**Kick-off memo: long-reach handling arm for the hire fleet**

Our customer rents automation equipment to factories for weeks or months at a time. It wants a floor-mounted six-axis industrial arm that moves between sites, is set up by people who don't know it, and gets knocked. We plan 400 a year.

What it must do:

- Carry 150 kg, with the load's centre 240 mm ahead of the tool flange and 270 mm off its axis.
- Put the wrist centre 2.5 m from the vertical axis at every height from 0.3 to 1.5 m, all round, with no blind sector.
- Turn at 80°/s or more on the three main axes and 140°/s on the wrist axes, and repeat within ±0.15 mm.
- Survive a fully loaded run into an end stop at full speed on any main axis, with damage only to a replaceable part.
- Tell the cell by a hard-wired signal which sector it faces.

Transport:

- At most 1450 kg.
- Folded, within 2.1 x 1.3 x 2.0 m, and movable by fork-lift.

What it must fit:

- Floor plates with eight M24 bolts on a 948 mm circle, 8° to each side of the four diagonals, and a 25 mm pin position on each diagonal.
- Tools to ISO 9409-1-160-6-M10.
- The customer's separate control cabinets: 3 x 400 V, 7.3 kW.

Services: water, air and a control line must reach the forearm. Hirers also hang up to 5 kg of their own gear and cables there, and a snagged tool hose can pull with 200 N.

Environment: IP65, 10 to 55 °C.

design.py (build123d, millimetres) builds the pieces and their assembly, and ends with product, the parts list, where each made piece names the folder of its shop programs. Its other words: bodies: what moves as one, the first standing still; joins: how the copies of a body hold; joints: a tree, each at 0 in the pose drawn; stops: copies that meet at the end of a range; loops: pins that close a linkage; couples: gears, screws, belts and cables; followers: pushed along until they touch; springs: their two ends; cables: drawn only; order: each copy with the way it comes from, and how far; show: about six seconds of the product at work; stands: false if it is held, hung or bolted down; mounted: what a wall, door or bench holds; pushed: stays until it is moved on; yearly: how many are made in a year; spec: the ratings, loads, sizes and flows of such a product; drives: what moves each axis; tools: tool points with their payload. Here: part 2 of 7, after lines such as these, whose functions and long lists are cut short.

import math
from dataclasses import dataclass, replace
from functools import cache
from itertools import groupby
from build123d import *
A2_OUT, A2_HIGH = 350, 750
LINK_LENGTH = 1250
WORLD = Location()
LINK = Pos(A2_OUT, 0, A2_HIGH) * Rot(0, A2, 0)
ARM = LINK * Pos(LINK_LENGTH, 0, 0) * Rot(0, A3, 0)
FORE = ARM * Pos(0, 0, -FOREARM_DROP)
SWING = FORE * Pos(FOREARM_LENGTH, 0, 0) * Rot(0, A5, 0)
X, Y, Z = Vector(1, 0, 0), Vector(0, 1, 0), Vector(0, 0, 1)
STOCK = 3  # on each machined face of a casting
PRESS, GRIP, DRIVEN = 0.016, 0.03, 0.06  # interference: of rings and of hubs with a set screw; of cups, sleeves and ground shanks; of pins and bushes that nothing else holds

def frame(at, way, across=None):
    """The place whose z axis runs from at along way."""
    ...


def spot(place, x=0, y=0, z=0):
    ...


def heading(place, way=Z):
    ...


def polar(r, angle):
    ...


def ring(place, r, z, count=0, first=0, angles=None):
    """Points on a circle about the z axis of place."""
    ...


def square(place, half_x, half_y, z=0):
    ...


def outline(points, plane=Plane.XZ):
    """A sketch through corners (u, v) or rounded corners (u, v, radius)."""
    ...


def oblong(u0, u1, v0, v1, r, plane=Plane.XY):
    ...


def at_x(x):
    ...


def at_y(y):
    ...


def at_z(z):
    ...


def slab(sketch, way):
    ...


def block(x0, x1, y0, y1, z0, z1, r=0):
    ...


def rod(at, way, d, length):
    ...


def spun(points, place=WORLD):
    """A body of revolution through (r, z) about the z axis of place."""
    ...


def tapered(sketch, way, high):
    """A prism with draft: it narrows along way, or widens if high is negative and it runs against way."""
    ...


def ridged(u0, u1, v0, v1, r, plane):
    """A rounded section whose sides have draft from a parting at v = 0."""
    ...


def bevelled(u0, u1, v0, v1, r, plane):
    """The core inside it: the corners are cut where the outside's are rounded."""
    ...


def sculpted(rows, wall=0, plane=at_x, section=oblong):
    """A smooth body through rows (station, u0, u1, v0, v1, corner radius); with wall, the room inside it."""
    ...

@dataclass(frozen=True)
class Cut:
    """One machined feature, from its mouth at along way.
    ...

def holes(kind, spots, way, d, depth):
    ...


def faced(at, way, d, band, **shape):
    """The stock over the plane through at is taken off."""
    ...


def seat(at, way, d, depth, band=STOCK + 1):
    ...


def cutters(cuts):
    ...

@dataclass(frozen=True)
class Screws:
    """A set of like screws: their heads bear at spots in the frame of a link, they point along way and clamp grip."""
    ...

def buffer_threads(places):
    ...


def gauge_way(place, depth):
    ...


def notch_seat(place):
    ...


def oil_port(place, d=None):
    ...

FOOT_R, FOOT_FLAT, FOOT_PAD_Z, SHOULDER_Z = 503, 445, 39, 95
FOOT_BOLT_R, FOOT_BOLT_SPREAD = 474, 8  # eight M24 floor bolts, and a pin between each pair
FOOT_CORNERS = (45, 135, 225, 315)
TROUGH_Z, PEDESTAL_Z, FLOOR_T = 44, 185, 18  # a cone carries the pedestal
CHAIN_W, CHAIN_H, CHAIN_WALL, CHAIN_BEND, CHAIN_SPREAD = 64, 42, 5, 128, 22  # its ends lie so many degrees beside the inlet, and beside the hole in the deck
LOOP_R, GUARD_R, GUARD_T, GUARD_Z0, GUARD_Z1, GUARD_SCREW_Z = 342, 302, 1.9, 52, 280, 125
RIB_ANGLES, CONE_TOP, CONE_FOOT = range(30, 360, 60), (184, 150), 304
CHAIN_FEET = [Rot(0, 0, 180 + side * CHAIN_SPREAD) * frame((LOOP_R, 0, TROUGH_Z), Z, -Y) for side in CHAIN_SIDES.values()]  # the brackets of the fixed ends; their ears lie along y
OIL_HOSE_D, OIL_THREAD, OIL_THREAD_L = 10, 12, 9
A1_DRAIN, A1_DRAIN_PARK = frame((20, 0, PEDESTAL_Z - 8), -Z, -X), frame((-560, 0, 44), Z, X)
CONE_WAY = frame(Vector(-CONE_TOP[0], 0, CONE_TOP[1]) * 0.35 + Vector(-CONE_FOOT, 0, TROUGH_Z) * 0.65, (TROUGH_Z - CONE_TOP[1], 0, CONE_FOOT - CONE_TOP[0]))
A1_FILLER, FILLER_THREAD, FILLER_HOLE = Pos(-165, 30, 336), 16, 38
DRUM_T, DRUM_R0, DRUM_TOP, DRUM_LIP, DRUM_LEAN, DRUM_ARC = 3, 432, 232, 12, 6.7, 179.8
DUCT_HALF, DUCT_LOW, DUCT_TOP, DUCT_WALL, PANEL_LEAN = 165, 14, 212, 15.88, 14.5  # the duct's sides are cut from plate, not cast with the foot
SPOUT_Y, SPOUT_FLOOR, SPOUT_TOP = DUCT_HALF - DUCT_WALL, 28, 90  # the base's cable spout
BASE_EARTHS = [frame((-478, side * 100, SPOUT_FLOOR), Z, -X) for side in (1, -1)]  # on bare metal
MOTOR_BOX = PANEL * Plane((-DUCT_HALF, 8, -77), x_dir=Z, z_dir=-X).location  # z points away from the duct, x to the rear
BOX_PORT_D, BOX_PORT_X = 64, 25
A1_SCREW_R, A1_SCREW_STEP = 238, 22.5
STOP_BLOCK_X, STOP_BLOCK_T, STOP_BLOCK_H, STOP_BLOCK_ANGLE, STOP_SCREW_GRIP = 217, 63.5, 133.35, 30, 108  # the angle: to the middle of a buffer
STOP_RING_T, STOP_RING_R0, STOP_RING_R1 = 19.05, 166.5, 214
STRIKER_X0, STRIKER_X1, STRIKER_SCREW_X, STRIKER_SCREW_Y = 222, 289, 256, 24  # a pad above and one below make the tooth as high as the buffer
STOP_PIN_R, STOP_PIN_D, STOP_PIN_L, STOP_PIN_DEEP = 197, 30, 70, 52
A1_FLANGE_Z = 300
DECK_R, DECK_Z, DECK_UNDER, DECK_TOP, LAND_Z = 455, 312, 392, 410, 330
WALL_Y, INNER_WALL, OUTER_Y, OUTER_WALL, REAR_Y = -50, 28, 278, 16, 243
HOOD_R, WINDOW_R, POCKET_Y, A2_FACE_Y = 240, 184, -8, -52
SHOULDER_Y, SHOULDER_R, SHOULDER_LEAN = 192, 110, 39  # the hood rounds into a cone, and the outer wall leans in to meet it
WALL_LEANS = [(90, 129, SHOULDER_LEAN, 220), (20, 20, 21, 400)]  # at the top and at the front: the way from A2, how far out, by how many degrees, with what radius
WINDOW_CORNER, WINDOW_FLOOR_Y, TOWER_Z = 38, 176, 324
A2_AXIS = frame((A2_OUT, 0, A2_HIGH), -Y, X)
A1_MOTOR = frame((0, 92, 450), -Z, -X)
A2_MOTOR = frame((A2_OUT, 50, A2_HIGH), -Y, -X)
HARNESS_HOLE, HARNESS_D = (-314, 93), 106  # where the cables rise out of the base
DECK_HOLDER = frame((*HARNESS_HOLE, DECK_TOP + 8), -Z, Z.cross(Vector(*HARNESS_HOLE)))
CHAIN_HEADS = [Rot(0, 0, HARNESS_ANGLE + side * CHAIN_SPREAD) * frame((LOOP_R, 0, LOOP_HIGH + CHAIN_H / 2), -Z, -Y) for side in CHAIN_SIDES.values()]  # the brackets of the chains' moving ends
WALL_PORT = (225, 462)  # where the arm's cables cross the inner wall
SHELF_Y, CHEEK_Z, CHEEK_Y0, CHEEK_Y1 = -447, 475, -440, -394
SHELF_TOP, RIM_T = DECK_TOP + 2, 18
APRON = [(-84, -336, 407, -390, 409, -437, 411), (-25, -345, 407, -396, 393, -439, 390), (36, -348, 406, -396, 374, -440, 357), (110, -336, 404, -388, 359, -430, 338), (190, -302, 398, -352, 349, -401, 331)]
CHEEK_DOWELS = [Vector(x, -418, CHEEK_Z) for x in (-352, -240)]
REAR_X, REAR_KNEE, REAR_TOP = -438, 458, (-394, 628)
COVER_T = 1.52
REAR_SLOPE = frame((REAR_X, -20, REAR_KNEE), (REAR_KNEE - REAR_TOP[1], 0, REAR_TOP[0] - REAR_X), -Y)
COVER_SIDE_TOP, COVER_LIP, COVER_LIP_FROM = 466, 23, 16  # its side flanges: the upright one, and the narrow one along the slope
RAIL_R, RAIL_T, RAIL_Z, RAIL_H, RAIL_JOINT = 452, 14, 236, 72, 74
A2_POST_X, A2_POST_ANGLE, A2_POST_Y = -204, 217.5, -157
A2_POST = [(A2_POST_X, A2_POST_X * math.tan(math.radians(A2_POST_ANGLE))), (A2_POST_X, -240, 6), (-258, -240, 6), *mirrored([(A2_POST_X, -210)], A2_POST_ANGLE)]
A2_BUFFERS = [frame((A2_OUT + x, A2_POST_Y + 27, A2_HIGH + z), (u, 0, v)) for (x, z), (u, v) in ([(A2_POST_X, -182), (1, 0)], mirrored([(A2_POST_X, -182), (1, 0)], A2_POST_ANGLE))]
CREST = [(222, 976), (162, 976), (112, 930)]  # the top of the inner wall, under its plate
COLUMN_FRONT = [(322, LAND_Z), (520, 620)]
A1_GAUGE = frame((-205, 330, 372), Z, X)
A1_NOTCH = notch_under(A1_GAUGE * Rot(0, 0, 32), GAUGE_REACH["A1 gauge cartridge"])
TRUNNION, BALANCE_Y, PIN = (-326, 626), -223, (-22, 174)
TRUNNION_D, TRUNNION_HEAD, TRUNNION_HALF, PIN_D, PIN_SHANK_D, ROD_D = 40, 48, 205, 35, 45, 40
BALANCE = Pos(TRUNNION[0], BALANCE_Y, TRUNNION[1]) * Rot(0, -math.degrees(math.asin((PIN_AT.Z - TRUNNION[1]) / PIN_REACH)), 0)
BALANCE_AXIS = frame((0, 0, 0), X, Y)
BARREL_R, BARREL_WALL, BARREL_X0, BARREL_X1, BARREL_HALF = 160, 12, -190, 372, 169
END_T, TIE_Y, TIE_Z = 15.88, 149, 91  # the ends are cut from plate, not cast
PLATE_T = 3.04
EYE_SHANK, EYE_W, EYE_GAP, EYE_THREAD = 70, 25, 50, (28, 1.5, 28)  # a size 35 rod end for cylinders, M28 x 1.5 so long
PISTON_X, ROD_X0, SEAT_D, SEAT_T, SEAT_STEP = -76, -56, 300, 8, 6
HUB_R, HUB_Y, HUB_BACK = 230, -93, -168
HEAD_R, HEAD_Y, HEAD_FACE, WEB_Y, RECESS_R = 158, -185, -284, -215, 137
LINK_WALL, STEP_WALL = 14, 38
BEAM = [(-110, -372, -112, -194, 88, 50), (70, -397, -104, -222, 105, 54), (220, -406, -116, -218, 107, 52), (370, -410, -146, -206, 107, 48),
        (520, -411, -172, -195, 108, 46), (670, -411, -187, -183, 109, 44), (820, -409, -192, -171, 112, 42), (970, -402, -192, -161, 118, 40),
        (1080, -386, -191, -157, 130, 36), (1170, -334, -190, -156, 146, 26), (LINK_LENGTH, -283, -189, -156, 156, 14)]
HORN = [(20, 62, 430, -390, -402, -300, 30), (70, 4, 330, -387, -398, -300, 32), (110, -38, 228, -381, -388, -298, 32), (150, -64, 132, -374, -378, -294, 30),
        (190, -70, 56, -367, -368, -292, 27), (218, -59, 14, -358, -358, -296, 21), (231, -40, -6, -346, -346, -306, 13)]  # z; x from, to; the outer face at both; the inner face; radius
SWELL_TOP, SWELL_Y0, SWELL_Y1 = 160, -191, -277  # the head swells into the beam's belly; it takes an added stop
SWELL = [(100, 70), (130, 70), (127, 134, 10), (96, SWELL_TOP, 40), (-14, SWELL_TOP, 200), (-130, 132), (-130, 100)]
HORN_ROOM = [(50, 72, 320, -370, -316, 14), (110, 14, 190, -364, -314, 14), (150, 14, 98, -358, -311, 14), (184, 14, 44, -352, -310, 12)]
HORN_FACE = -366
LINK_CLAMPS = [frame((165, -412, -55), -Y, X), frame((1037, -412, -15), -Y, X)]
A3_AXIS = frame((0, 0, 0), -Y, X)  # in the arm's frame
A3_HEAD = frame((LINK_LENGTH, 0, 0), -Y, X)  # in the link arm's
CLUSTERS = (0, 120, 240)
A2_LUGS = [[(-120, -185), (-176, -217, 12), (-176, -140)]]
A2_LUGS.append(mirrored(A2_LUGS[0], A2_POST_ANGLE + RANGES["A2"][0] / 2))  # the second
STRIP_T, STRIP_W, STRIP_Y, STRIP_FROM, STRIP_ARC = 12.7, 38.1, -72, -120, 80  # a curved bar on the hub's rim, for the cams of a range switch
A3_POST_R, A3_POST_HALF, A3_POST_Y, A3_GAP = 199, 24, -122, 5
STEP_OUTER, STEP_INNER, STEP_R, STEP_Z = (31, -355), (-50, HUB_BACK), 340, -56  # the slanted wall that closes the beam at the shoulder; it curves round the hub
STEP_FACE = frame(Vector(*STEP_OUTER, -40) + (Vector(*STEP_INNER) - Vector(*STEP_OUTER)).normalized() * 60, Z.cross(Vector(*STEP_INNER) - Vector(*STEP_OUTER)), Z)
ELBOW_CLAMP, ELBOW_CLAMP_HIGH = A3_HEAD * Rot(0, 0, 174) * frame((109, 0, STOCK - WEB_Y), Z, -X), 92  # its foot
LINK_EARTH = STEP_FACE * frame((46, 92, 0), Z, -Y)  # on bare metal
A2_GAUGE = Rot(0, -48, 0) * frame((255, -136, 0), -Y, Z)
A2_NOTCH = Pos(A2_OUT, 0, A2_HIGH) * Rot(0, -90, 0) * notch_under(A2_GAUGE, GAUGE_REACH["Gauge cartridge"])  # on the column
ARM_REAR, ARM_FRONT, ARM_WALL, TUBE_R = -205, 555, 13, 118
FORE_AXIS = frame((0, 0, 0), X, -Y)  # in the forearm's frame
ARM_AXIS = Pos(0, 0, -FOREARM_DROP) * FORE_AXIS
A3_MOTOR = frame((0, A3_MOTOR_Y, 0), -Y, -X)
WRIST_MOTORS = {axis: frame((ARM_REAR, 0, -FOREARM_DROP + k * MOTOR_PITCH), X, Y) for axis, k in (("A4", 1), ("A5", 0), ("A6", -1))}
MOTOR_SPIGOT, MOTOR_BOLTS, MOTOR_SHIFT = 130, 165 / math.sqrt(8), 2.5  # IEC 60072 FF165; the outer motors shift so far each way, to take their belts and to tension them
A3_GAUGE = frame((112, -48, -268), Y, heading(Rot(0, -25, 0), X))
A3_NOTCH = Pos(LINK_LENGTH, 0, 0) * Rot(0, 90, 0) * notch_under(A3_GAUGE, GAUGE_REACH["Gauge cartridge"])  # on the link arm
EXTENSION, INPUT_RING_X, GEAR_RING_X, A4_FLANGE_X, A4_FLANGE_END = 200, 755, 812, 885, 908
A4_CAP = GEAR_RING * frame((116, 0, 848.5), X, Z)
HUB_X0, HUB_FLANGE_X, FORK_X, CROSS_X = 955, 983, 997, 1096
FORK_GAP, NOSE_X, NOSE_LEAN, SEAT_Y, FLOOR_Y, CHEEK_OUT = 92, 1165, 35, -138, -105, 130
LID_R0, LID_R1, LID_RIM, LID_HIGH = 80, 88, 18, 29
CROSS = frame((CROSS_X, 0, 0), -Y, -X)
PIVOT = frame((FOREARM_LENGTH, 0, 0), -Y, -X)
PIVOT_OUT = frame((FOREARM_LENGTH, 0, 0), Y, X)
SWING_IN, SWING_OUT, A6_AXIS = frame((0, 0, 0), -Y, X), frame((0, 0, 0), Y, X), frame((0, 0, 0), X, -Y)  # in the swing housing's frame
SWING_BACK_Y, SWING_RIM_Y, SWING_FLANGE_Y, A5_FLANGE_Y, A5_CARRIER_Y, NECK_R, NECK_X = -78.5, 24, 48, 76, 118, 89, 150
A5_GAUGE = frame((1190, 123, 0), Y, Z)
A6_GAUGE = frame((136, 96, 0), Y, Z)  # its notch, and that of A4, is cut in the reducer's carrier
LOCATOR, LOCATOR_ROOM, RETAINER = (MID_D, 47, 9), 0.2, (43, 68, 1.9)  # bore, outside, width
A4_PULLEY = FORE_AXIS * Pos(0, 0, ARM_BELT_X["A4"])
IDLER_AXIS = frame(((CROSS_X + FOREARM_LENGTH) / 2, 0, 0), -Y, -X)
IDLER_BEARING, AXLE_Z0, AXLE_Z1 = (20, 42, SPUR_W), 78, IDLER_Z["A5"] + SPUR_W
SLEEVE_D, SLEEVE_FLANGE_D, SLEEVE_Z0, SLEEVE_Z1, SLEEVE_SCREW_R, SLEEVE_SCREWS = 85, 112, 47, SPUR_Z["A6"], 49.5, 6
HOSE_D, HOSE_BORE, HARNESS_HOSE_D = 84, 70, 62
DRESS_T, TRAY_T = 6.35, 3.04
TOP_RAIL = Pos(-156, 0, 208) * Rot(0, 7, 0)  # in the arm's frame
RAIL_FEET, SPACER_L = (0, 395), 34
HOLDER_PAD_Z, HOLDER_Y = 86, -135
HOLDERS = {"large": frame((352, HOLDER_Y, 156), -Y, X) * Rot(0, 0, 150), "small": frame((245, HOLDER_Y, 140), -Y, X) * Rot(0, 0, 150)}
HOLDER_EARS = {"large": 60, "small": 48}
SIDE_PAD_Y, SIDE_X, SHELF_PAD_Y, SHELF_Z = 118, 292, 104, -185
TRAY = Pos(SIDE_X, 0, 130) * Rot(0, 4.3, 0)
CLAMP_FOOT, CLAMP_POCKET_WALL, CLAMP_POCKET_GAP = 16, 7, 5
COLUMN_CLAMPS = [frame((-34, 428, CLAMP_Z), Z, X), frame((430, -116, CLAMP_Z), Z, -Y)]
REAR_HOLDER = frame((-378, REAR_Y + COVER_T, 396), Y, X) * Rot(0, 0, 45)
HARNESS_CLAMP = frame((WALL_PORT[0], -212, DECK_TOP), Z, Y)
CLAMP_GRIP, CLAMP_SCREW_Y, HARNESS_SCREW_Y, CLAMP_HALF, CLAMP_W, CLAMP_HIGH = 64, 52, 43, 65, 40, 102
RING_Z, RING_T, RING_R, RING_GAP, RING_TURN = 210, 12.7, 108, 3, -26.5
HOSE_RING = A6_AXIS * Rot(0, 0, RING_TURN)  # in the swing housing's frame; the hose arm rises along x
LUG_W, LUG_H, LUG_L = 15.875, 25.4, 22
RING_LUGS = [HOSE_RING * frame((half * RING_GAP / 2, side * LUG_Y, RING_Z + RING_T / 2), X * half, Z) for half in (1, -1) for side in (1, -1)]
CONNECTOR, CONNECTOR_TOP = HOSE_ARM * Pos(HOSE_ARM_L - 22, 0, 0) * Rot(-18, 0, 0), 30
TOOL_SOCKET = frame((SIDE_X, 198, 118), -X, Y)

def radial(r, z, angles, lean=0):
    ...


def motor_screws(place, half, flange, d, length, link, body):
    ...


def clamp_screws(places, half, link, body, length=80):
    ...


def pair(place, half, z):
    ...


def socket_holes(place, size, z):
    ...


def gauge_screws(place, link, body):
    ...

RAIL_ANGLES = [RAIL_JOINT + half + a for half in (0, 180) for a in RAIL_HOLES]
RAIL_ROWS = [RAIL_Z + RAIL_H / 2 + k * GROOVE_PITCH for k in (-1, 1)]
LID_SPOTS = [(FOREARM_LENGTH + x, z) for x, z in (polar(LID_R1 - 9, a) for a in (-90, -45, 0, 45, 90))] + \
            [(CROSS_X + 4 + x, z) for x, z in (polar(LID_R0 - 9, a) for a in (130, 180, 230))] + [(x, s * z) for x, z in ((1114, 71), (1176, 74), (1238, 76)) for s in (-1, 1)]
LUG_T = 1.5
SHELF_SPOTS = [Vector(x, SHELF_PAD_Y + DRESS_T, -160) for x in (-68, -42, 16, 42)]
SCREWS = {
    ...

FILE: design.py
    "Chain foot screw": Screws(6, 16, 6, [spot(p, x, CHAIN_W / 2 + 10, 6) for p in CHAIN_FEET for x in (-10, 10)], -Z, WORLD, "base"),
    "Chain head screw": Screws(6, 16, 6, [spot(p, x, CHAIN_W / 2 + 10, 6) for p in CHAIN_HEADS for x in (-10, 10)], Z, WORLD, "column"),
    "Guard screw": Screws(6, 12, GUARD_T + 0.2, *radial(GUARD_R + GUARD_T, GUARD_SCREW_Z, RIB_ANGLES), WORLD, "base", "ISO7380"),
    "Base earth screw": Screws(6, 10, LUG_T, [spot(p, 0, 0, LUG_T) for p in BASE_EARTHS], -Z, WORLD, "base"),
    "A1 carrier screw": Screws(16, 60, 33, ring(WORLD, 118, PEDESTAL_Z - 33, 18, 10), Z, WORLD, "base"),
    "A1 case screw": Screws(16, 60, LAND_Z - A1_FLANGE_Z, ring(WORLD, A1_SCREW_R, A1_FLANGE_Z, angles=[A1_SCREW_STEP * (k + 0.5) for k in range(1, 15)]), Z, WORLD, "column"),
    "A1 stop screw": Screws(16, 160, LAND_Z - A1_FLANGE_Z + STOP_SCREW_GRIP, ring(WORLD, A1_SCREW_R, A1_FLANGE_Z - STOP_SCREW_GRIP, angles=(-A1_SCREW_STEP / 2, A1_SCREW_STEP / 2)), Z, WORLD, "column"),
    "Striker screw": Screws(20, 80, 3 * STOP_RING_T, [Vector(-STRIKER_SCREW_X, side * STRIKER_SCREW_Y, PEDESTAL_Z + 2 * STOP_RING_T) for side in (-1, 1)], -Z, WORLD, "stop ring"),
    "Deck holder screw": Screws(6, 20, 8, pair(DECK_HOLDER, HOLDER_EARS["large"], 0), -Z, WORLD, "column"),
    "A1 motor screw": motor_screws(A1_MOTOR, 76, 22, 12, 45, WORLD, "column"),
    "A2 carrier screw": Screws(16, 70, POCKET_Y - A2_FACE_Y, ring(A2_AXIS, 171, -POCKET_Y, 24, 7.5), -Y, WORLD, "column"),
    "A2 motor screw": motor_screws(A2_MOTOR, 76, 22, 12, 45, WORLD, "column"),
    "Cheek screw": Screws(16, 90, 66, [Vector(x, -418, CHEEK_Z - 66) for x in (-385, -268, -215)], Z, WORLD, "column"),
    "Rail screw": Screws(5, 25, RAIL_T, *[sum(v, []) for v in zip(*(radial(RAIL_R, z, RAIL_ANGLES) for z in RAIL_ROWS))], WORLD, "column", "ISO7380"),
    "Rear cover screw": Screws(6, 16, COVER_T, [Vector(REAR_X - COVER_T, -20, 352), spot(REAR_SLOPE, 0, 150, COVER_T)], [X, -heading(REAR_SLOPE)], WORLD, "column", "ISO7380"),
    "Cover side screw": Screws(6, 16, COVER_T, [Vector(x, REAR_Y + COVER_T, 457) for x in (-400, -380)] + [spot(REAR_SLOPE, REAR_SLOPE.position.Y - REAR_Y - COVER_T, 144, -13)], -Y, WORLD, "column", "ISO7380"),
    "Rear holder screw": Screws(6, 20, 8 + COVER_T, pair(REAR_HOLDER, HOLDER_EARS["large"], 8), -Y, WORLD, "column"),
    "Clamp foot screw": Screws(6, 20, 8, [spot(p, 0, y, 8 - CLAMP_FOOT) for p in COLUMN_CLAMPS for y in (-14, 14)], -Z, WORLD, "column"),
    "Column clamp screw": clamp_screws(COLUMN_CLAMPS, CLAMP_SCREW_Y, WORLD, "column", 75),  # they end 5 over the pockets' floors
    "Crest plate screw": Screws(6, 20, DRESS_T, [Vector(x, WALL_Y + INNER_WALL / 2, CREST[0][1] + DRESS_T) for x in (186, 206)], -Z, WORLD, "column"),
    "Column plug screw": Screws(10, 12, 0, [Vector(141, WALL_Y + INNER_WALL, 920)], -Y, WORLD, "column"),
    "Harness clamp screw": clamp_screws([HARNESS_CLAMP], HARNESS_SCREW_Y, WORLD, "column"),
    "A1 gauge screw": gauge_screws(A1_GAUGE, WORLD, "column"),
    "Tie bolt": Screws(16, 600, BARREL_X1 - BARREL_X0 + END_T, square(BALANCE_AXIS, TIE_Y, TIE_Z, BARREL_X0 - END_T), X, BALANCE, "cylinder", "ISO4017"),  # to 80 N m: more would bend the ends' ears
    "End plate screw": Screws(8, 16, PLATE_T, square(BALANCE_AXIS, 89, 89, BARREL_X0 - END_T - PLATE_T), X, BALANCE, "cylinder"),
    "Piston screw": Screws(20, 60, 22, [Vector(ROD_X0 - 22, 0, 0)], X, BALANCE, "rod"),
    "A2 case screw": Screws(12, 45, 23, ring(A3_AXIS, 212, 70, 24, 7.5), -Y, LINK, "link arm"),
    "Pin screw": Screws(12, 200, 180.5, [Vector(PIN[0], HORN_FACE + 5.5, PIN[1])], Y, LINK, "link arm", "ISO4017"),
    "A2 gauge screw": gauge_screws(A2_GAUGE, LINK, "link arm"),
    "Cam strip screw": Screws(6, 25, STRIP_T + 0.3, *radial(HUB_R + STRIP_T, 8 - HUB_Y, (STRIP_FROM + 15, STRIP_FROM + 60)), LINK * A3_AXIS, "link arm", "ISO7380"),
    "Link plug screw": Screws(12, 16, 0, [Vector(495, -416, -114), Vector(646, -416, -106)], Y, LINK, "link arm", "ISO4017"),
    "Link earth screw": Screws(6, 10, LUG_T, [spot(LINK_EARTH, 0, 0, LUG_T)], -heading(LINK_EARTH), LINK, "link arm"),
    "Shoulder holder screw": Screws(6, 16, 6, [spot(STEP_FACE, x, y, 6) for x in (-62, -30, 66) for y in (-41, 41)], -heading(STEP_FACE), LINK, "link arm"),
    "Elbow clamp screw": Screws(6, 20, 8, [spot(ELBOW_CLAMP, 26, y, 8) for y in (-12, 12)], Y, LINK, "link arm"),
    "Link clamp screw": clamp_screws(LINK_CLAMPS, CLAMP_SCREW_Y, LINK, "link arm"),
    "A3 inner cluster screw": Screws(16, 50, 26, ring(A3_HEAD, 100, -WEB_Y, angles=[c + 16.2 * k for c in CLUSTERS for k in range(-2, 3)]), Y, LINK, "link arm"),
    "A3 outer cluster screw": Screws(12, 45, 26, ring(A3_HEAD, 125, -WEB_Y, angles=[c + 16.2 * (k + 0.5) for c in CLUSTERS for k in range(-2, 2)]), Y, LINK, "link arm"),
    "A3 case screw": Screws(10, 45, 24, ring(A3_AXIS, 156, 149, 30, 6), Y, ARM, "arm"),
    "A3 motor screw": motor_screws(A3_MOTOR, 76, 22, 12, 45, ARM, "arm"),
    "A3 gauge screw": gauge_screws(A3_GAUGE, ARM, "arm"),
    "Wrist motor screw": Screws(10, 30, 14, [p for m in WRIST_MOTORS.values() for p in square(m, MOTOR_BOLTS, MOTOR_BOLTS, -14)], X, ARM, "arm"),
    "Extension stud": Screws(10, 55, 33, ring(ARM_AXIS, 107, ARM_FRONT + 33, 18, 10), -X, ARM, "arm", "ROD"),
    "Retainer screw": Screws(4, 8, RETAINER[2], ring(A4_PULLEY, 29, -RETAINER[2], 4, 45), X, FORE, "A4 drive", "ISO7380"),
    "Wrist ring screw": Screws(10, 180, A4_FLANGE_END - INPUT_RING_X, ring(FORE_AXIS, 109, A4_FLANGE_END, 16), -X, FORE, "arm"),
    "A4 cap screw": Screws(6, 25, 16, [spot(A4_CAP, 0, 0, 16)], -heading(A4_CAP), FORE, "arm"),
    "Top rail screw": Screws(12, 25, DRESS_T, [spot(TOP_RAIL, RAIL_FEET[0], y, DRESS_T) for y in (-28, 28)], -heading(TOP_RAIL), ARM, "arm"),
    "Rail spacer screw": Screws(12, 60, DRESS_T + SPACER_L, [spot(TOP_RAIL, RAIL_FEET[1], y, DRESS_T) for y in (-28, 28)], -heading(TOP_RAIL), ARM, "arm"),
    "Holder bracket screw": Screws(10, 20, DRESS_T, [Vector(352, y, HOLDER_PAD_Z + DRESS_T) for y in (-22, 22)], -Z, ARM, "arm"),
    "Arm holder screw": Screws(6, 14, 8, [p for size, place in HOLDERS.items() for p in pair(place, HOLDER_EARS[size], 8)], Y, ARM, "arm"),
    "Side bracket screw": Screws(10, 20, DRESS_T, [Vector(SIDE_X - 30, SIDE_PAD_Y + DRESS_T, z) for z in (40, -150)], -Y, ARM, "arm"),
    "Tray screw": Screws(6, 10, TRAY_T, [spot(TRAY, 30, y, 0) for y in (100, 135)], -heading(TRAY), ARM, "arm", "ISO7380"),
    "Tool socket screw": Screws(4, 10, 5, socket_holes(TOOL_SOCKET, 6, 5), X, ARM, "arm"),
    "Shelf screw": Screws(10, 25, DRESS_T, SHELF_SPOTS, -Y, ARM, "arm"),
    "Hub bolt": Screws(10, 160, 140, ring(FORE_AXIS, 60, HUB_X0 - 140, 12, 15), X, FORE, "fork"),
    "Fork screw": Screws(8, 30, 14, ring(FORE_AXIS, 91, HUB_FLANGE_X, 28, 0), X, FORE, "fork"),
    "Idler screw": Screws(8, 20, 2.2, [spot(IDLER_AXIS, 0, 0, AXLE_Z1 + 2)], Y, FORE, "fork", "ISO7380"),
    "Sleeve screw": Screws(6, 20, SLEEVE_Z1 + FLOOR_Y, [p for place in (CROSS, PIVOT) for p in ring(place, SLEEVE_SCREW_R, SLEEVE_Z1, SLEEVE_SCREWS, 30)], Y, FORE, "fork", "ISO7380"),
    "Gear cover screw": Screws(6, 25, 12, [Vector(x, SEAT_Y - 12, z) for x, z in LID_SPOTS], Y, FORE, "fork"),
    "Gear cover plug": Screws(10, 10, 0, [Vector(1258, SEAT_Y - LID_HIGH + 3, 0)], Y, FORE, "fork", "ISO7380"),
    "Cheek flange screw": Screws(8, 25, 8, ring(PIVOT_OUT, 79, A5_CARRIER_Y + 8, 18, 10), -Y, FORE, "fork"),
    "A5 carrier screw": Screws(10, 30, 8, ring(PIVOT_OUT, 54, A5_CARRIER_Y + 8, angles=[half + side * a for half in (0, 180) for side in (-1, 1) for a in (12, 36, 72)]), -Y, FORE, "fork"),
    "Round cover screw": Screws(6, 20, 131 - A5_CARRIER_Y, square(PIVOT_OUT, 32, 42, 139), -Y, FORE, "fork", "ISO7380"),
    "A5 gauge screw": gauge_screws(A5_GAUGE, FORE, "fork"),
    "A5 case screw": Screws(8, 45, A5_FLANGE_Y - SWING_FLANGE_Y, ring(SWING_OUT, 108, A5_FLANGE_Y, angles=range(45, 208, 18)), -Y, SWING, "swing"),
    "A5 back screw": Screws(8, 45, SWING_FLANGE_Y - SWING_RIM_Y, ring(SWING_OUT, 108, SWING_RIM_Y, angles=range(225, 298, 18)), Y, SWING, "swing"),  # these lie under the fork's cheek
    "A6 case screw": Screws(6, 30, 20, ring(A6_AXIS, 82, 170, 20, 9), -X, SWING, "swing"),
    "A6 gauge screw": gauge_screws(A6_GAUGE, SWING, "swing"),
    "Tool flange screw": Screws(10, 30, 11, ring(A6_AXIS, 37, 211, 10, 0), -X, SWING, "flange"),
    "Hose ring screw": Screws(6, 55, 2 * LUG_L + RING_GAP, [spot(p, 0, 0, LUG_L) for p in RING_LUGS[2:]], heading(HOSE_RING, X), SWING, "flange"),
    "Connector screw": Screws(8, 25, 13.5, [spot(CONNECTOR, 0, 12.5, -30)], heading(CONNECTOR, -Y), SWING, "flange"),
    "Hose plate screw": Screws(6, 16, TRAY_T, square(CONNECTOR, 12, 30, CONNECTOR_TOP + TRAY_T), -heading(CONNECTOR), SWING, "flange", "ISO7380"),
}
S = SCREWS
END_SCREW, END_WASHER = Screws(6, 12, 1.6, [], Z, WORLD, "", "ISO7380"), (6.4, 18, 1.6)  # they keep A5's gears on their shafts
SHAKEN = ("Piston screw", "Pin screw", "Shaft end screw", "Gear cover plug", "Link plug screw", "Column plug screw", "Gear set screw", "Pulley set screw", "Cam set screw", "Oil plug",
          "Extension stud", "Extension nut", "Striker screw", "Sleeve screw")


def ordered(name):
    """Thread lock goes on what turns, shakes or seals, and on screws that clamp less than their diameter: they stretch too little to stay tight."""
    return name + ", thread lock" * (name in SHAKEN or name in S and 0 < S[name].grip < S[name].d and "earth" not in name)


# ================================================================ castings

DRAINS = ring(WORLD, 356, TROUGH_Z, 6, 15)
FOOT_BOLTS = ring(WORLD, FOOT_BOLT_R, FOOT_PAD_Z, angles=[c + s * FOOT_BOLT_SPREAD for c in FOOT_CORNERS for s in (-1, 1)])
FOOT_PINS = ring(WORLD, FOOT_BOLT_R, FOOT_PAD_Z, angles=FOOT_CORNERS)


@cache
def base_blank():
    with BuildPart() as base:
        # foot ring, cable trough, cone and pedestal
        revolve(outline([(0, -STOCK), (0, PEDESTAL_Z + STOCK), (182, PEDESTAL_Z + STOCK, 3), (*CONE_TOP, 12), (CONE_FOOT, TROUGH_Z, 12), (408, TROUGH_Z, 12), (414, 112, 3),
                         (DRUM_R0 - 2.3, 112, 2), (DRUM_R0 - 0.5, SHOULDER_Z), (DRUM_R0 + 9, SHOULDER_Z, 5), (FOOT_R - 2, 37, 8), (FOOT_R, -STOCK)]), Axis.Z)
        add(tapered(outline([(160, -52), (STOP_PIN_R + 25, -24, 16), (STOP_PIN_R + 25, 24, 16), (160, 52)], at_z(PEDESTAL_Z + STOCK)), Z, -90))  # boss of the stop pin
        web = slab(outline([(-10.5, TROUGH_Z - 2), (10.5, TROUGH_Z - 2), (8, GUARD_SCREW_Z + 13, 3), (-8, GUARD_SCREW_Z + 13, 3)], at_x(180)), X * 140) & rod((0, 0, 0), Z, 2 * GUARD_R - 0.4, PEDESTAL_Z)
        add([web.rotate(Axis.Z, a) for a in RIB_ANGLES])  # ribs, which carry the guard
        add(tapered(oblong(-18, 18, -7, 27, 6), Z, -90).moved(A1_NOTCH))  # post of the zeroing notch, outside the chains
        revolve(outline([(0, -10), (444, -10), (428, TROUGH_Z - FLOOR_T, 10), (CONE_FOOT - 7, TROUGH_Z - FLOOR_T, 20), (157, PEDESTAL_Z - 36, 6), (56, PEDESTAL_Z - 36), (56, 200), (0, 200)]), Axis.Z, mode=Mode.SUBTRACT)
        flats = [(FOOT_FLAT + 1, -10), (FOOT_FLAT, 36, 8), (DRUM_R0 + 5, SHOULDER_Z + 4), (DRUM_R0 + 5, 250)]
        extrude(outline(flats + [(-p[0], *p[1:]) for p in flats[::-1]], at_x(-600)), 1200, dir=X, mode=Mode.INTERSECT)
        pocket = Solid.revolve(outline([(439, FOOT_PAD_Z + 2, 12), (530, FOOT_PAD_Z + 2), (530, 130), (DRUM_R0 + 1, 130)]), 31, Axis.Z)
        pocket = pocket.fillet(11, [e for f in pocket.faces().filter_by(GeomType.PLANE).filter_by(Axis.Z, reverse=True) for e in f.edges() if e.center().Z < 129 and math.hypot(e.center().X, e.center().Y) < 529])
        add([pocket.rotate(Axis.Z, corner - 15.5) for corner in FOOT_CORNERS], mode=Mode.SUBTRACT)  # pockets for the floor bolts
        room = tapered(oblong(-600, -400, -256, 256, 0, at_z(-10)), -Z, -130) - block(-610, -390, 3 - DUCT_HALF, DUCT_HALF - 3, -20, DUCT_LOW - 2)
        add(room - rod((0, 0, DUCT_LOW - 3), Z, 2 * DRUM_R0 + 8, 150), mode=Mode.SUBTRACT)  # room for the duct and its boxes
        for front, half in ((-400, SPOUT_Y - 1), (-446, SPOUT_Y + STOCK)):  # the spout, and its pads for the duct's sides
            spout = outline([(-586, DUCT_LOW + 2), (front, DUCT_LOW + 2), (front, SPOUT_TOP), (-548, SPOUT_TOP), (-558, 50), (-586, DUCT_LOW + 16)], at_y(-half))
            add(slab(spout, Y * 2 * half) - rod((0, 0, 0), Z, 2 * DRUM_R0 - 4, 130))
        add((block(-510, -400, 1 - SPOUT_Y, SPOUT_Y - 1, DUCT_LOW - 4, DUCT_LOW + 4) & rod((0, 0, 0), Z, 2 * FOOT_R - 6, 30)) - rod((0, 0, 0), Z, 2 * DRUM_R0 + 6, 30))
        add([slab(oblong(-110, 110, TROUGH_Z + 1, SHOULDER_Z - 9, 14, at_x(-520)), X * 125),
             block(-600, -448, 12 - SPOUT_Y, SPOUT_Y - 12, SPOUT_FLOOR, 120, 10), rod(spot(MOTOR_BOX, BOX_PORT_X), -Y, BOX_PORT_D, 2 * DUCT_HALF)], mode=Mode.SUBTRACT)  # cable way
        add(spun([(0, -18), (15, -18), (14, 0, 2), (0, 0)], A1_DRAIN_PARK))
    return base.part

def base_cuts():
    return [faced((0, 0, 0), Z, 2 * FOOT_R + 16, 90), faced((0, 0, PEDESTAL_Z - 33), Z, 270, 84), faced((0, 0, PEDESTAL_Z), -Z, 372, 133),
            faced((STOP_PIN_R + 4, 0, PEDESTAL_Z), -Z, 52, 26, long=70, across=Y), seat((STOP_PIN_R, 0, PEDESTAL_Z), -Z, STOP_PIN_D - GRIP, STOP_PIN_DEEP, 15),
            seat((0, 0, PEDESTAL_Z), -Z, 120, 10, 5), *S["A1 carrier screw"].holes_from_behind(),
            *holes("spot", [p + Z * 3 for p in FOOT_BOLTS], -Z, 46, 3), *holes("spot", FOOT_BOLTS, -Z, 26, FOOT_PAD_Z + 0.5), *holes("spot", [p + Z * 2 for p in FOOT_PINS], -Z, 25, FOOT_PAD_Z + 2.5),
            *[Cut("face", Vector(-516, side * (SPOUT_Y + 10), SPOUT_TOP), -Z, 20, SPOUT_TOP - DUCT_LOW, STOCK + 2, long=146, across=X) for side in (-1, 1)],
            *holes("drill", [p - Z * FLOOR_T for p in DRAINS], Z, 8.5, FLOOR_T + 1), *S["Duct side screw"].holes_from_behind(), notch_seat(A1_NOTCH),
            Cut("drill", CONE_WAY.position, -heading(CONE_WAY), OIL_HOSE_D + 4, 30), oil_port(A1_DRAIN_PARK),
            *[c for name in ("Drum screw", "Loop clamp screw", "Chain foot screw", "Guard screw", "Base earth screw") for c in S[name].threads()]]


def make_base():
    with BuildPart() as base:
        add(base_blank())
        add(cutters(base_cuts()), mode=Mode.SUBTRACT)
    return base.part


FORK_LIFT_X = (-88, 65)
SPARE_THREADS = [Vector(x, OUTER_Y + 10, 622) for x in FORK_LIFT_X] + [Vector(-345, REAR_Y + 8, 582)]  # for added loads; they are plugged
SHELF_LIFT = [Vector(x, SHELF_Y + 2, 450) for x in (-317, -165)]  # the fork-lift points on the counterbalance's side
POCKET_DRAINS = [Cut("drill", spot(p, 214, 0, -30), heading(p, X + Z).normalized(), 12, 46) for a in (255, 270) for p in [A2_AXIS * Rot(0, 0, a)]]  # under the A2 motor; drilled on the slant, through the window
BRIDGE = [(-30, -384, -290, 640, 686, 20), (10, -386, -326, 634, 680, 20), (90, -387, -336, 630, 672, 19), (170, -387, -330, 628, 663, 16), (228, -386, -296, 626, 657, 14)]


def rib(points, y, high):
    """A raised strip on the column's outer wall, with a rounded edge."""
    body = slab(outline(points, at_y(y)), Y * high)
    return body.fillet(7, body.faces().sort_by(Axis.Y)[-1].edges())


def boss(at, d, high, way=Z):
    return spun([(0, 0), (d / 2 + high / 12, 0), (d / 2, high, 5), (0, high)], frame(at, way))


def drop(r, corner):
    """Three quarters of a circle, and a rounded corner in place of the first quarter."""
    return Face(Wire([Edge.make_three_point_arc((0, r), polar(r, 225), (r, 0)), Edge.make_line((r, 0), (r, r - corner)),
                      Edge.make_tangent_arc((r, r - corner), Y, (r - corner, r)), Edge.make_line((r - corner, r), (0, r))]))


def tower_plan(inset):
    return slab(outline([(-500, -100), (700, -100), (700, OUTER_Y + 5 - inset), (-100, OUTER_Y + 5 - inset, 500), (-300, REAR_Y - inset, 200), (-500, REAR_Y - inset)], at_z(250)), Z * 900)


def tower_front(inset):
    """The column's slanted front, rounded into its outer wall."""
    low, high = (Vector(x, 0, z) for x, z in COLUMN_FRONT)
    slant = (high - low).normalized()
    section = [(-1200, -100), (-inset, -100), (-inset, 0), (-inset - 6, OUTER_Y - inset, 100 - inset), (-1200, OUTER_Y - inset)]
    return slab(outline(section, Plane(low - slant * 700, x_dir=Y.cross(slant), z_dir=slant)), slant * 1600)


def wall_lean(inset, way, start, angle, radius):
    """What the outer wall keeps where it leans in."""
    knee, top = start - inset * math.tan(math.radians(angle / 2)), OUTER_Y + 0.5 - inset
    across = Vector(*polar(1, way)).rotate(Axis.X, 90)
    section = [(-1200, -100), (knee + (top + 100) / math.tan(math.radians(angle)), -100), (knee, top, radius - inset), (-1200, top)]
    return slab(outline(section, Plane(A2_AXIS.position - across.cross(Y) * 1200, x_dir=across, z_dir=across.cross(Y))), across.cross(Y) * 2400)


def within_tower(body, inset):
    for bound in (tower_plan(inset), tower_front(inset), *[wall_lean(inset, *lean) for lean in WALL_LEANS]):
        body &= bound
    return body


def hood_side(inset):
    """The hood's profile about A2, over its shoulder into the window; inside, the shoulder is bevelled."""
    r, y = HOOD_R - 4 - inset, SHOULDER_Y - inset * math.tan(math.radians(45 - SHOULDER_LEAN / 2))
    rise = (r - 150) * math.tan(math.radians(SHOULDER_LEAN))
    reach = (SHOULDER_R - inset) * math.tan(math.radians(45 - SHOULDER_LEAN / 2)) / 2
    back, on = polar(reach, SHOULDER_LEAN)
    return [*([(r, reach - y), (r - back, -y - on)] if inset else [(r, -y, SHOULDER_R)]), (150, -y - rise), (0, -y - rise)]


def window_place(y):
    return frame((A2_OUT, y, A2_HIGH), -Y, X) * Rot(0, 0, 167)


def window(grown, y0, y1):
    """The drop-shaped window round the A2 motor."""
    return slab(drop(WINDOW_R + grown, WINDOW_CORNER + grown).moved(window_place(y0)), Y * (y1 - y0))


def apron_section(x, y0, z0, y1, z1, y2, z2):
    root, dish, top, under = (Vector(x, y, z) for y, z in ((y0, z0), (y1, z1), (y2, z2), (y2, z2 - RIM_T)))
    foot = Vector(x, y0, z2 - RIM_T - 2)
    return Wire([Edge.make_spline([root, dish, top]), Edge.make_three_point_arc(top, (top + under) / 2 - Y * (RIM_T / 2 - 1), under), Edge.make_line(under, foot), Edge.make_line(foot, root)])


def clamp_pockets(wall=0):
    """Where the conduit's clamps are let into the deck; with wall, their bulge under it."""
    return [block(-23 - wall, 23 + wall, -68 - wall, 68 + wall, -CLAMP_FOOT - wall, 70, 6 + wall).moved(p) for p in COLUMN_CLAMPS]


@cache
def column_blank():
    inside = WALL_Y + INNER_WALL
    hood = spun([(0, -WALL_Y), (HOOD_R - 1, -WALL_Y), (HOOD_R, 0), *hood_side(0)], A2_AXIS)
    with BuildPart() as tower:  # the tub round the A1 motor, and the front of the column
        extrude(outline([(REAR_X, TOWER_Z), (REAR_X, REAR_KNEE, 20), REAR_TOP, (-382, 654, 20), (-250, 662, 600), (-80, 704, 600), (140, 822, 400), (262, 944), (350, 944),
                         (560, 720), (560, TOWER_Z)], at_y(inside)), OUTER_Y - inside, dir=Y)
        add(within_tower(block(-500, 600, -60, 300, 300, 1000), 0), mode=Mode.INTERSECT)
        room = outline([(REAR_X + 20, 348), (REAR_X + 20, REAR_KNEE - 3), (-372, 630, 10), (-340, 636), (-340, 1000), (330, 1000), (580, 740), (580, 348)], at_y(inside - 5))
        add(within_tower(slab(room, Y * (OUTER_Y - inside)), OUTER_WALL) - window(OUTER_WALL + 6, WINDOW_FLOOR_Y - OUTER_WALL, OUTER_Y + 20), mode=Mode.SUBTRACT)
        add(Solid.make_loft([oblong(*row, at_y(y)).outer_wire() for y, *row in BRIDGE], ruled=True))
        add(slab(oblong(0, 205, 372, 596, 20, at_x(-460)), X * 95), mode=Mode.SUBTRACT)  # window behind the rear cover
    with BuildPart() as shelf:  # carries the counterbalance's cheek
        extrude(outline([(-428, 392), (-428, SHELF_TOP), (-66, SHELF_TOP, 60), (-36, 390), (-50, 382), (-76, 392)], at_y(SHELF_Y)), WALL_Y - SHELF_Y, dir=Y)
        extrude(outline([(-428, 400), (-426, CHEEK_Z + STOCK), (-134, CHEEK_Z + STOCK), (-52, 400)], at_y(SHELF_Y)), 53, dir=Y)
        extrude(outline([(WALL_Y, 400), (SHELF_Y, 400), (SHELF_Y, 382, 20), (-300, 356), (WALL_Y, 324)], at_x(-428)), 18, dir=X)
        extrude(outline([(-430, 395), (-290, 395), (-250, 326), (-320, 326)], at_x(-310)), 18, dir=X)
    with BuildPart() as column:
        revolve(outline([(0, DECK_Z), (DECK_R, DECK_Z), (DECK_R, 325), (DECK_R - 4, 330), (402, 346, 60), (356, DECK_TOP, 25), (0, DECK_TOP)]), Axis.Z)
        add(Solid.revolve(oblong(422, 470, 300, 360, 0, Plane.XZ), 84, Axis.Z).rotate(Axis.Z, RAIL_JOINT + 123), mode=Mode.SUBTRACT)  # no brim under the shelf
        add(Solid.make_loft([apron_section(*row) for row in APRON]))
        extrude(outline([(REAR_X, TOWER_Z), (REAR_X, REAR_KNEE, 20), REAR_TOP, (-376, 682, 30), (-228, 724, 900), (-16, 826, 900), (104, 912), CREST[2], (*CREST[1], 20), (*CREST[0], 8), (245, 940), (350, 900),
                         *COLUMN_FRONT[::-1]], at_y(WALL_Y)), INNER_WALL, dir=Y)
        add([tower.part, hood, shelf.part])
        add(rod((A2_OUT, inside, A2_HIGH), -Y, 404, inside - A2_FACE_Y + STOCK))
        # bosses: trunnion, fork-lift points, lifting points, conduit clamps, rail lugs
        add(rod((TRUNNION[0], A2_FACE_Y - STOCK, TRUNNION[1]), Y, 84, BALANCE_Y + TRUNNION_HALF - A2_FACE_Y + 2 * STOCK))
        add([rib([(x - 36, 390), (x + 36, 390), (x + 27, 646, 22), (x - 27, 646, 22)], OUTER_Y - 12, 22) for x in FORK_LIFT_X])
        add(rib([(-402, 470), (-296, 470), (-318, 625, 20), (-368, 625, 12)], REAR_Y - 10, 18))
        add([boss((210, 186, 880), 50, 66), boss((-354, 205, 640), 40, 26)])
        add(slab(oblong(262, 368, 10, 70, 28, at_z(960)), Z * 33))
        add([block(-30, 30, -14, 14, -44, 0, 8).moved(A1_GAUGE), slab(outline(A2_POST, at_y(A2_POST_Y)), Y * (WALL_Y + 4 - A2_POST_Y)).moved(Pos(A2_OUT, 0, A2_HIGH))])
        add([block(-34, 34, -16, 16, 0, 30, 10).moved(A1_GAUGE)] + clamp_pockets(), mode=Mode.SUBTRACT)
        add([block(-20, 20, -66, 24, -48, -CLAMP_FOOT, 8).moved(p) for p in COLUMN_CLAMPS])
        add([slab(oblong(p.X - 21, p.X + 21, p.Z - 21, p.Z + 60, 21, at_y(p.Y)), -Y * 4) for p in SHELF_LIFT], mode=Mode.SUBTRACT)
        add([spun([(0, 0), (21, 0), (19, -10), (0, -10)], Pos(p.X, p.Y, 394)) for p in S["Cheek screw"].spots])
        # hollows: under the deck, round the A2 motor, and the ways of motor and cables
        add(spun([(0, 300), (430, 300), (426, 318), (396, 327), (380, 342), (350, DECK_UNDER - 6), (338, DECK_UNDER), (274, DECK_UNDER), (264, DECK_UNDER - 10), (262, LAND_Z - STOCK), (212, LAND_Z - STOCK),
                  (209, DECK_UNDER - 10), (199, DECK_UNDER), (0, DECK_UNDER)]) - clamp_pockets(CLAMP_POCKET_WALL), mode=Mode.SUBTRACT)
        lug = outline([(420, RAIL_Z + 6), (RAIL_R - RAIL_T, RAIL_Z + 6), (RAIL_R - RAIL_T, DECK_Z + 16, 4), (404, DECK_Z + 18), (420, DECK_Z - 6)])
        add([Solid.revolve(lug, wide, Axis.Z).rotate(Axis.Z, RAIL_JOINT + a - wide / 2) for a in range(0, 360, 30) for wide in [3 if a % 180 else 8]])
        add([tapered(oblong(-19, 19, 14, CHAIN_W / 2 + 20, 6), Z, -56).moved(p) for p in CHAIN_HEADS])  # bosses of the chains' brackets
        add(spun([(0, -POCKET_Y - STOCK), (HOOD_R - OUTER_WALL - 8, -POCKET_Y - STOCK), (HOOD_R - OUTER_WALL, -POCKET_Y - STOCK - 8), *hood_side(OUTER_WALL)], A2_AXIS), mode=Mode.SUBTRACT)
        add(window(0, WINDOW_FLOOR_Y, OUTER_Y + 20), mode=Mode.SUBTRACT)
        add([rod((A2_OUT, 20, A2_HIGH), -Y, 290 - 2 * STOCK, 100), block(-106, 106, A1_MOTOR.position.Y - 106, A1_MOTOR.position.Y + 106, 340, 440, 34),
             rod((*HARNESS_HOLE, 322), Z, HARNESS_D, 108), rod(A1_FILLER.position, Z, FILLER_HOLE, 90), rod((WALL_PORT[0], 0, WALL_PORT[1]), -Y, HARNESS_HOSE_D + 6, 60),
             rod(spot(REAR_HOLDER, 0, 0, 5), -Y, HOSE_BORE, 40), rod((205, 208, 614), (-1, 0, -0.8), 52, 100),
             rod((TRUNNION[0], BALANCE_Y + TRUNNION_HALF + STOCK, TRUNNION[1]), Y, TRUNNION_HEAD + 8, 69)], mode=Mode.SUBTRACT)
        add(slab(outline([(REAR_X - 1, REAR_Y - 5), (REAR_X + 5, REAR_Y + 1), (REAR_X - 1, REAR_Y + 1)], at_z(300)), Z * 170), mode=Mode.SUBTRACT)  # clears the cover's bends
        edge = REAR_SLOPE.position.Y - REAR_Y
        add(slab(outline([(edge + 5, 1), (edge - 1, -5), (edge - 1, 1)], at_y(-4)), Y * 186).moved(REAR_SLOPE), mode=Mode.SUBTRACT)
        add(block(REAR_X - 7, -314, REAR_Y, REAR_Y + 16, 335, COVER_SIDE_TOP + 2), mode=Mode.SUBTRACT)  # the flat under the cover's side
        # the scoop into which the counterbalance dips
        add(rod(spot(Pos(TRUNNION[0], BALANCE_Y, TRUNNION[1]) * Rot(0, -25, 0), -100), heading(Rot(0, -25, 0), -X), 2 * BARREL_R + 24, 160) & block(-500, -300, -392, -54, 300, 480), mode=Mode.SUBTRACT)
    return column.part


def column_cuts():
    trunnion = Vector(TRUNNION[0], A2_FACE_Y, TRUNNION[1])
    return [faced((0, 0, LAND_Z), Z, 534, 62), seat((0, 0, LAND_Z), Z, 430, 8, 5), *S["A1 case screw"].threads(34), *S["A1 stop screw"].threads(34),
            *S["Cheek screw"].sinks(26, 26), *S["Cheek screw"].holes(depth=72),
            faced((A2_OUT, A2_FACE_Y, A2_HIGH), Y, 412, 68), seat((A2_OUT, A2_FACE_Y, A2_HIGH), Y, 290, 48), *S["A2 carrier screw"].holes_from_behind(),
            Cut("back", Vector(A2_OUT, POCKET_Y + STOCK, A2_HIGH), -Y, 372, STOCK, 44),
            faced(trunnion, Y, 92, 46), seat(trunnion, Y, TRUNNION_D, 38, 20), Cut("back", Vector(TRUNNION[0], BALANCE_Y + TRUNNION_HALF + STOCK, TRUNNION[1]), -Y, TRUNNION_HEAD + 2, STOCK, 5),
            faced((-280, -420, CHEEK_Z), -Z, 20, 32, long=300, wide=42, across=X),
            *holes("tap", SHELF_LIFT, Y, 20, 28), *holes("tap", [(x, OUTER_Y + 10, 455) for x in FORK_LIFT_X], -Y, 20, 32),
            *holes("tap", SPARE_THREADS, -Y, 16, 16), *holes("tap", [(-331, REAR_Y + 8, z) for z in (490, 534)], -Y, 8, 12),
            *buffer_threads(A2_BUFFERS), *POCKET_DRAINS, *holes("ream", CHEEK_DOWELS, -Z, 12, 16), gauge_way(A1_GAUGE, 50), notch_seat(A2_NOTCH),
            *holes("tap", [(p.X, p.Y, DECK_UNDER) for p in S["Deck holder screw"].spots], Z, 6, 20),  # right through, from below
            *S["Harness clamp screw"].threads(24), *S["Cover side screw"].threads(19), *[c for name in ("Rail screw", "Rear cover screw", "Rear holder screw", "Clamp foot screw", "Crest plate screw", "Column plug screw", "A1 gauge screw", "Chain head screw") for c in S[name].threads()]]


def make_column():
    with BuildPart() as column:
        add(column_blank())
        add(cutters(column_cuts()), mode=Mode.SUBTRACT)
    return column.part


@cache
def cheek_blank():
    with BuildPart() as cheek:
        extrude(outline([(-425, CHEEK_Z - STOCK), (-131, CHEEK_Z - STOCK), (-311, 709, 22), (-375, 709, 14)], at_y(CHEEK_Y1)), CHEEK_Y1 - CHEEK_Y0, taper=1.5)
        fillet(cheek.faces().sort_by(Axis.Y)[0].edges().filter_by(lambda e: e.center().Z > CHEEK_Z), 5)
        add(rod((TRUNNION[0], CHEEK_Y1, TRUNNION[1]), Y, 64, STOCK))
    return cheek.part


def cheek_cuts():
    eye = Vector(TRUNNION[0], CHEEK_Y0, TRUNNION[1])
    return [faced((eye.X, CHEEK_Y1, eye.Z), -Y, 76, 38), faced((-280, -416, CHEEK_Z), Z, 20, 32, long=294, wide=44, across=X),
            seat(eye, Y, 76, 8, 38), Cut("face", eye + Y * 8, Y, TRUNNION_HEAD + 2, 4, 25), seat(eye + Y * 12, Y, TRUNNION_D, 34.5, 20),
            *S["Cheek screw"].threads(), *holes("ream", CHEEK_DOWELS, Z, 12, 16), Cut("face", Vector(-290, CHEEK_Y0 - 3, CHEEK_Z), Z, 16, 8, long=8, across=Y)]  # the last takes a lever


def make_cheek():
    with BuildPart() as cheek:
        add(cheek_blank())
        add(cutters(cheek_cuts()), mode=Mode.SUBTRACT)
    return cheek.part


BARREL_LIFT = Cut("tap", Vector(0, BARREL_R + 13, 0), -Y, 10, 16)


@cache
def barrel_blank():
    r, x0, x1 = BARREL_R, BARREL_X0 - STOCK, BARREL_X1 + STOCK
    with BuildPart() as barrel:
        revolve(outline([(r - BARREL_WALL, x0), (r, x0), (r, -34, 6), (r + 9, -28, 4), (r + 9, 28, 4), (r, 34, 6), (r, x1), (r - BARREL_WALL, x1)]), Axis.Z)
        for side in (-1, 1):  # trunnion bosses
            add(rod((side * (r - BARREL_WALL - 3), 0, 0), X * side, 76, BARREL_HALF + STOCK - r + BARREL_WALL + 3))
        add(rod((0, 0, x0), Z, 2 * (r - BARREL_WALL), x1 - x0), mode=Mode.SUBTRACT)  # they end flush with the bore
        add(rod(BARREL_LIFT.at, -Y, 44, 13))  # lifting boss
        add([rod(p, Z, 20, 100) for p in square(WORLD, TIE_Y, TIE_Z, -50)], mode=Mode.SUBTRACT)
    return barrel.part


def barrel_cuts():
    cuts = [faced((0, 0, BARREL_X0), Z, 2 * BARREL_R + 8, 20), faced((0, 0, BARREL_X1), -Z, 2 * BARREL_R + 8, 20)]
    for side in (-1, 1):
        cuts += [faced((side * BARREL_HALF, 0, 0), X * -side, 84, 42), seat((side * BARREL_HALF, 0, 0), X * -side, TRUNNION_D + 6, 24, 23)]
    return cuts + [seat((0, 0, BARREL_X1), -Z, SEAT_D, SEAT_T + 1), BARREL_LIFT]


def make_balance_barrel():
    with BuildPart() as barrel:
        add(barrel_blank())
        add(cutters(barrel_cuts()), mode=Mode.SUBTRACT)
    return barrel.part


def step_room(wall):
    """What lies behind the shoulder's curved step, or behind a face so far inside it."""
    (x0, y0), (x1, y1) = STEP_OUTER, STEP_INNER
    r0, r1 = STEP_R + wall, STEP_R + wall + x1 - x0
    return spun([(0, -450), (r0 + 21, -450), (r0, y0), (r1, y1 - wall / 3), (r1, -60), (0, -60)], frame((x0 - STEP_R, 0, STEP_Z), Y, -X))


def rounded_slab(sketch, way, r):
    """A plate whose two rims are rounded."""
    body = slab(sketch, way)
    return body.fillet(r, [e for f in body.faces().filter_by(Axis((0, 0, 0), way)) for e in f.edges() if math.hypot(e.center().X, e.center().Y) > HEAD_R - 6])


@cache
def link_arm_blank():
    with BuildPart() as link:
        add(sculpted(BEAM, section=ridged))
        add(step_room(0), mode=Mode.SUBTRACT)
        add(spun([(0, -HUB_Y - STOCK), (HUB_R, -HUB_Y - STOCK), (HUB_R - 2, -HUB_BACK, 28), (0, -HUB_BACK)], A3_AXIS))
        add(spun([(0, -HEAD_Y - STOCK), (HEAD_R, -HEAD_Y - STOCK), (HEAD_R - 1, -HEAD_FACE, 14), (0, -HEAD_FACE)], A3_HEAD))
        add(Solid.make_loft([outline([(x0, y0, r), (x1, y1, r), (x1, inner, r), (x0, inner, r)], at_z(z)).outer_wire() for z, x0, x1, y0, y1, inner, r in HORN]))
        pin = Vector(PIN[0], 0, PIN[1])
        add([rod(pin + Y * (HUB_BACK + 20), -Y, 84, HUB_BACK + 20 - BALANCE_Y - EYE_GAP / 2), rod(pin + Y * (BALANCE_Y - EYE_GAP / 2), -Y, 76, 66)])
        # the stops of A2 and A3, the lugs for added stops, clamp saddles and the bosses for an added load
        add([slab(outline(lug, at_y(-156)), Y * 52) for lug in A2_LUGS])
        add(slab(oblong(LINK_LENGTH - A3_POST_R - 27, LINK_LENGTH - A3_POST_R + 27, -A3_POST_HALF, A3_POST_HALF, 4, at_y(A3_POST_Y)), -Y * 78))
        add([rounded_slab(outline([(128, -62), (190, 0, 18), (128, 62)], at_z(210)), Z * 28, 8).moved(A3_HEAD), rounded_slab(outline(SWELL, at_z(-SWELL_Y0)), Z * (SWELL_Y0 - SWELL_Y1), 5).moved(A3_HEAD)])
        add([block(-24, 24, -68, 68, -60, 0, 10).moved(p) for p in LINK_CLAMPS] + [boss(p + Y * 24, 36, 24, -Y) for p in S["Link plug screw"].spots])
        add([slab(outline([(-48, 50), (-29, -14, 10), (29, -14, 10), (48, 50)], Plane.XY), -Z * 32).moved(A2_GAUGE), spun([(0, -70), (20, -70), (14, 0, 3), (0, 0)], A3_NOTCH)])  # for zeroing
        add([slab(outline([(x + u, z + v, 1.5) for u, v in (polar(15, a) for a in (100, 220, 340))], at_y(-401.5)), Y * 14) for x, z in ((93, -156), (88, 53))])  # the foundry's datum pads
        # hollows
        add(sculpted(BEAM[:-1], LINK_WALL, section=bevelled) - step_room(STEP_WALL) - rod((0, HUB_BACK, 0), Y, 2 * HUB_R - 6, 100) - rod((LINK_LENGTH, -180, 0), -Y, 2 * HEAD_R - 8, 200), mode=Mode.SUBTRACT)
        add([flat.moved(STEP_FACE) for flat in (block(-78, 80, -52, 52, 0, 30, 12), block(32, 60, 40, 106, 0, 30, 8))], mode=Mode.SUBTRACT)  # the flats under the harness's holder and the earth lug
        add([sculpted(HORN_ROOM, plane=at_z), spun([(0, -400), (PIN_D / 2, -400), (PIN_D / 2 - STOCK, -186), (0, -186)], frame(pin, Y, Z))], mode=Mode.SUBTRACT)
        add(spun([(0, 60), (195 - STOCK, 60), (195 - STOCK, 112), (198, 116), (198, 152, 5), (0, 152)], A3_AXIS), mode=Mode.SUBTRACT)
        add(spun([(0, -WEB_Y - 3), (72, -WEB_Y - 3), (74, -WEB_Y + STOCK), (RECESS_R, -WEB_Y + STOCK), (RECESS_R + 3, 420), (0, 420)], A3_HEAD), mode=Mode.SUBTRACT)
        add([slab(oblong(-345, -232, -62, 62, 36, at_x(1040)), X * 110), block(-24, 60, -30, 30, -STEP_WALL - 8, 5, 28).moved(STEP_FACE), rod((798, -170, -8), -Y, 44, 50)], mode=Mode.SUBTRACT)
    return link.part
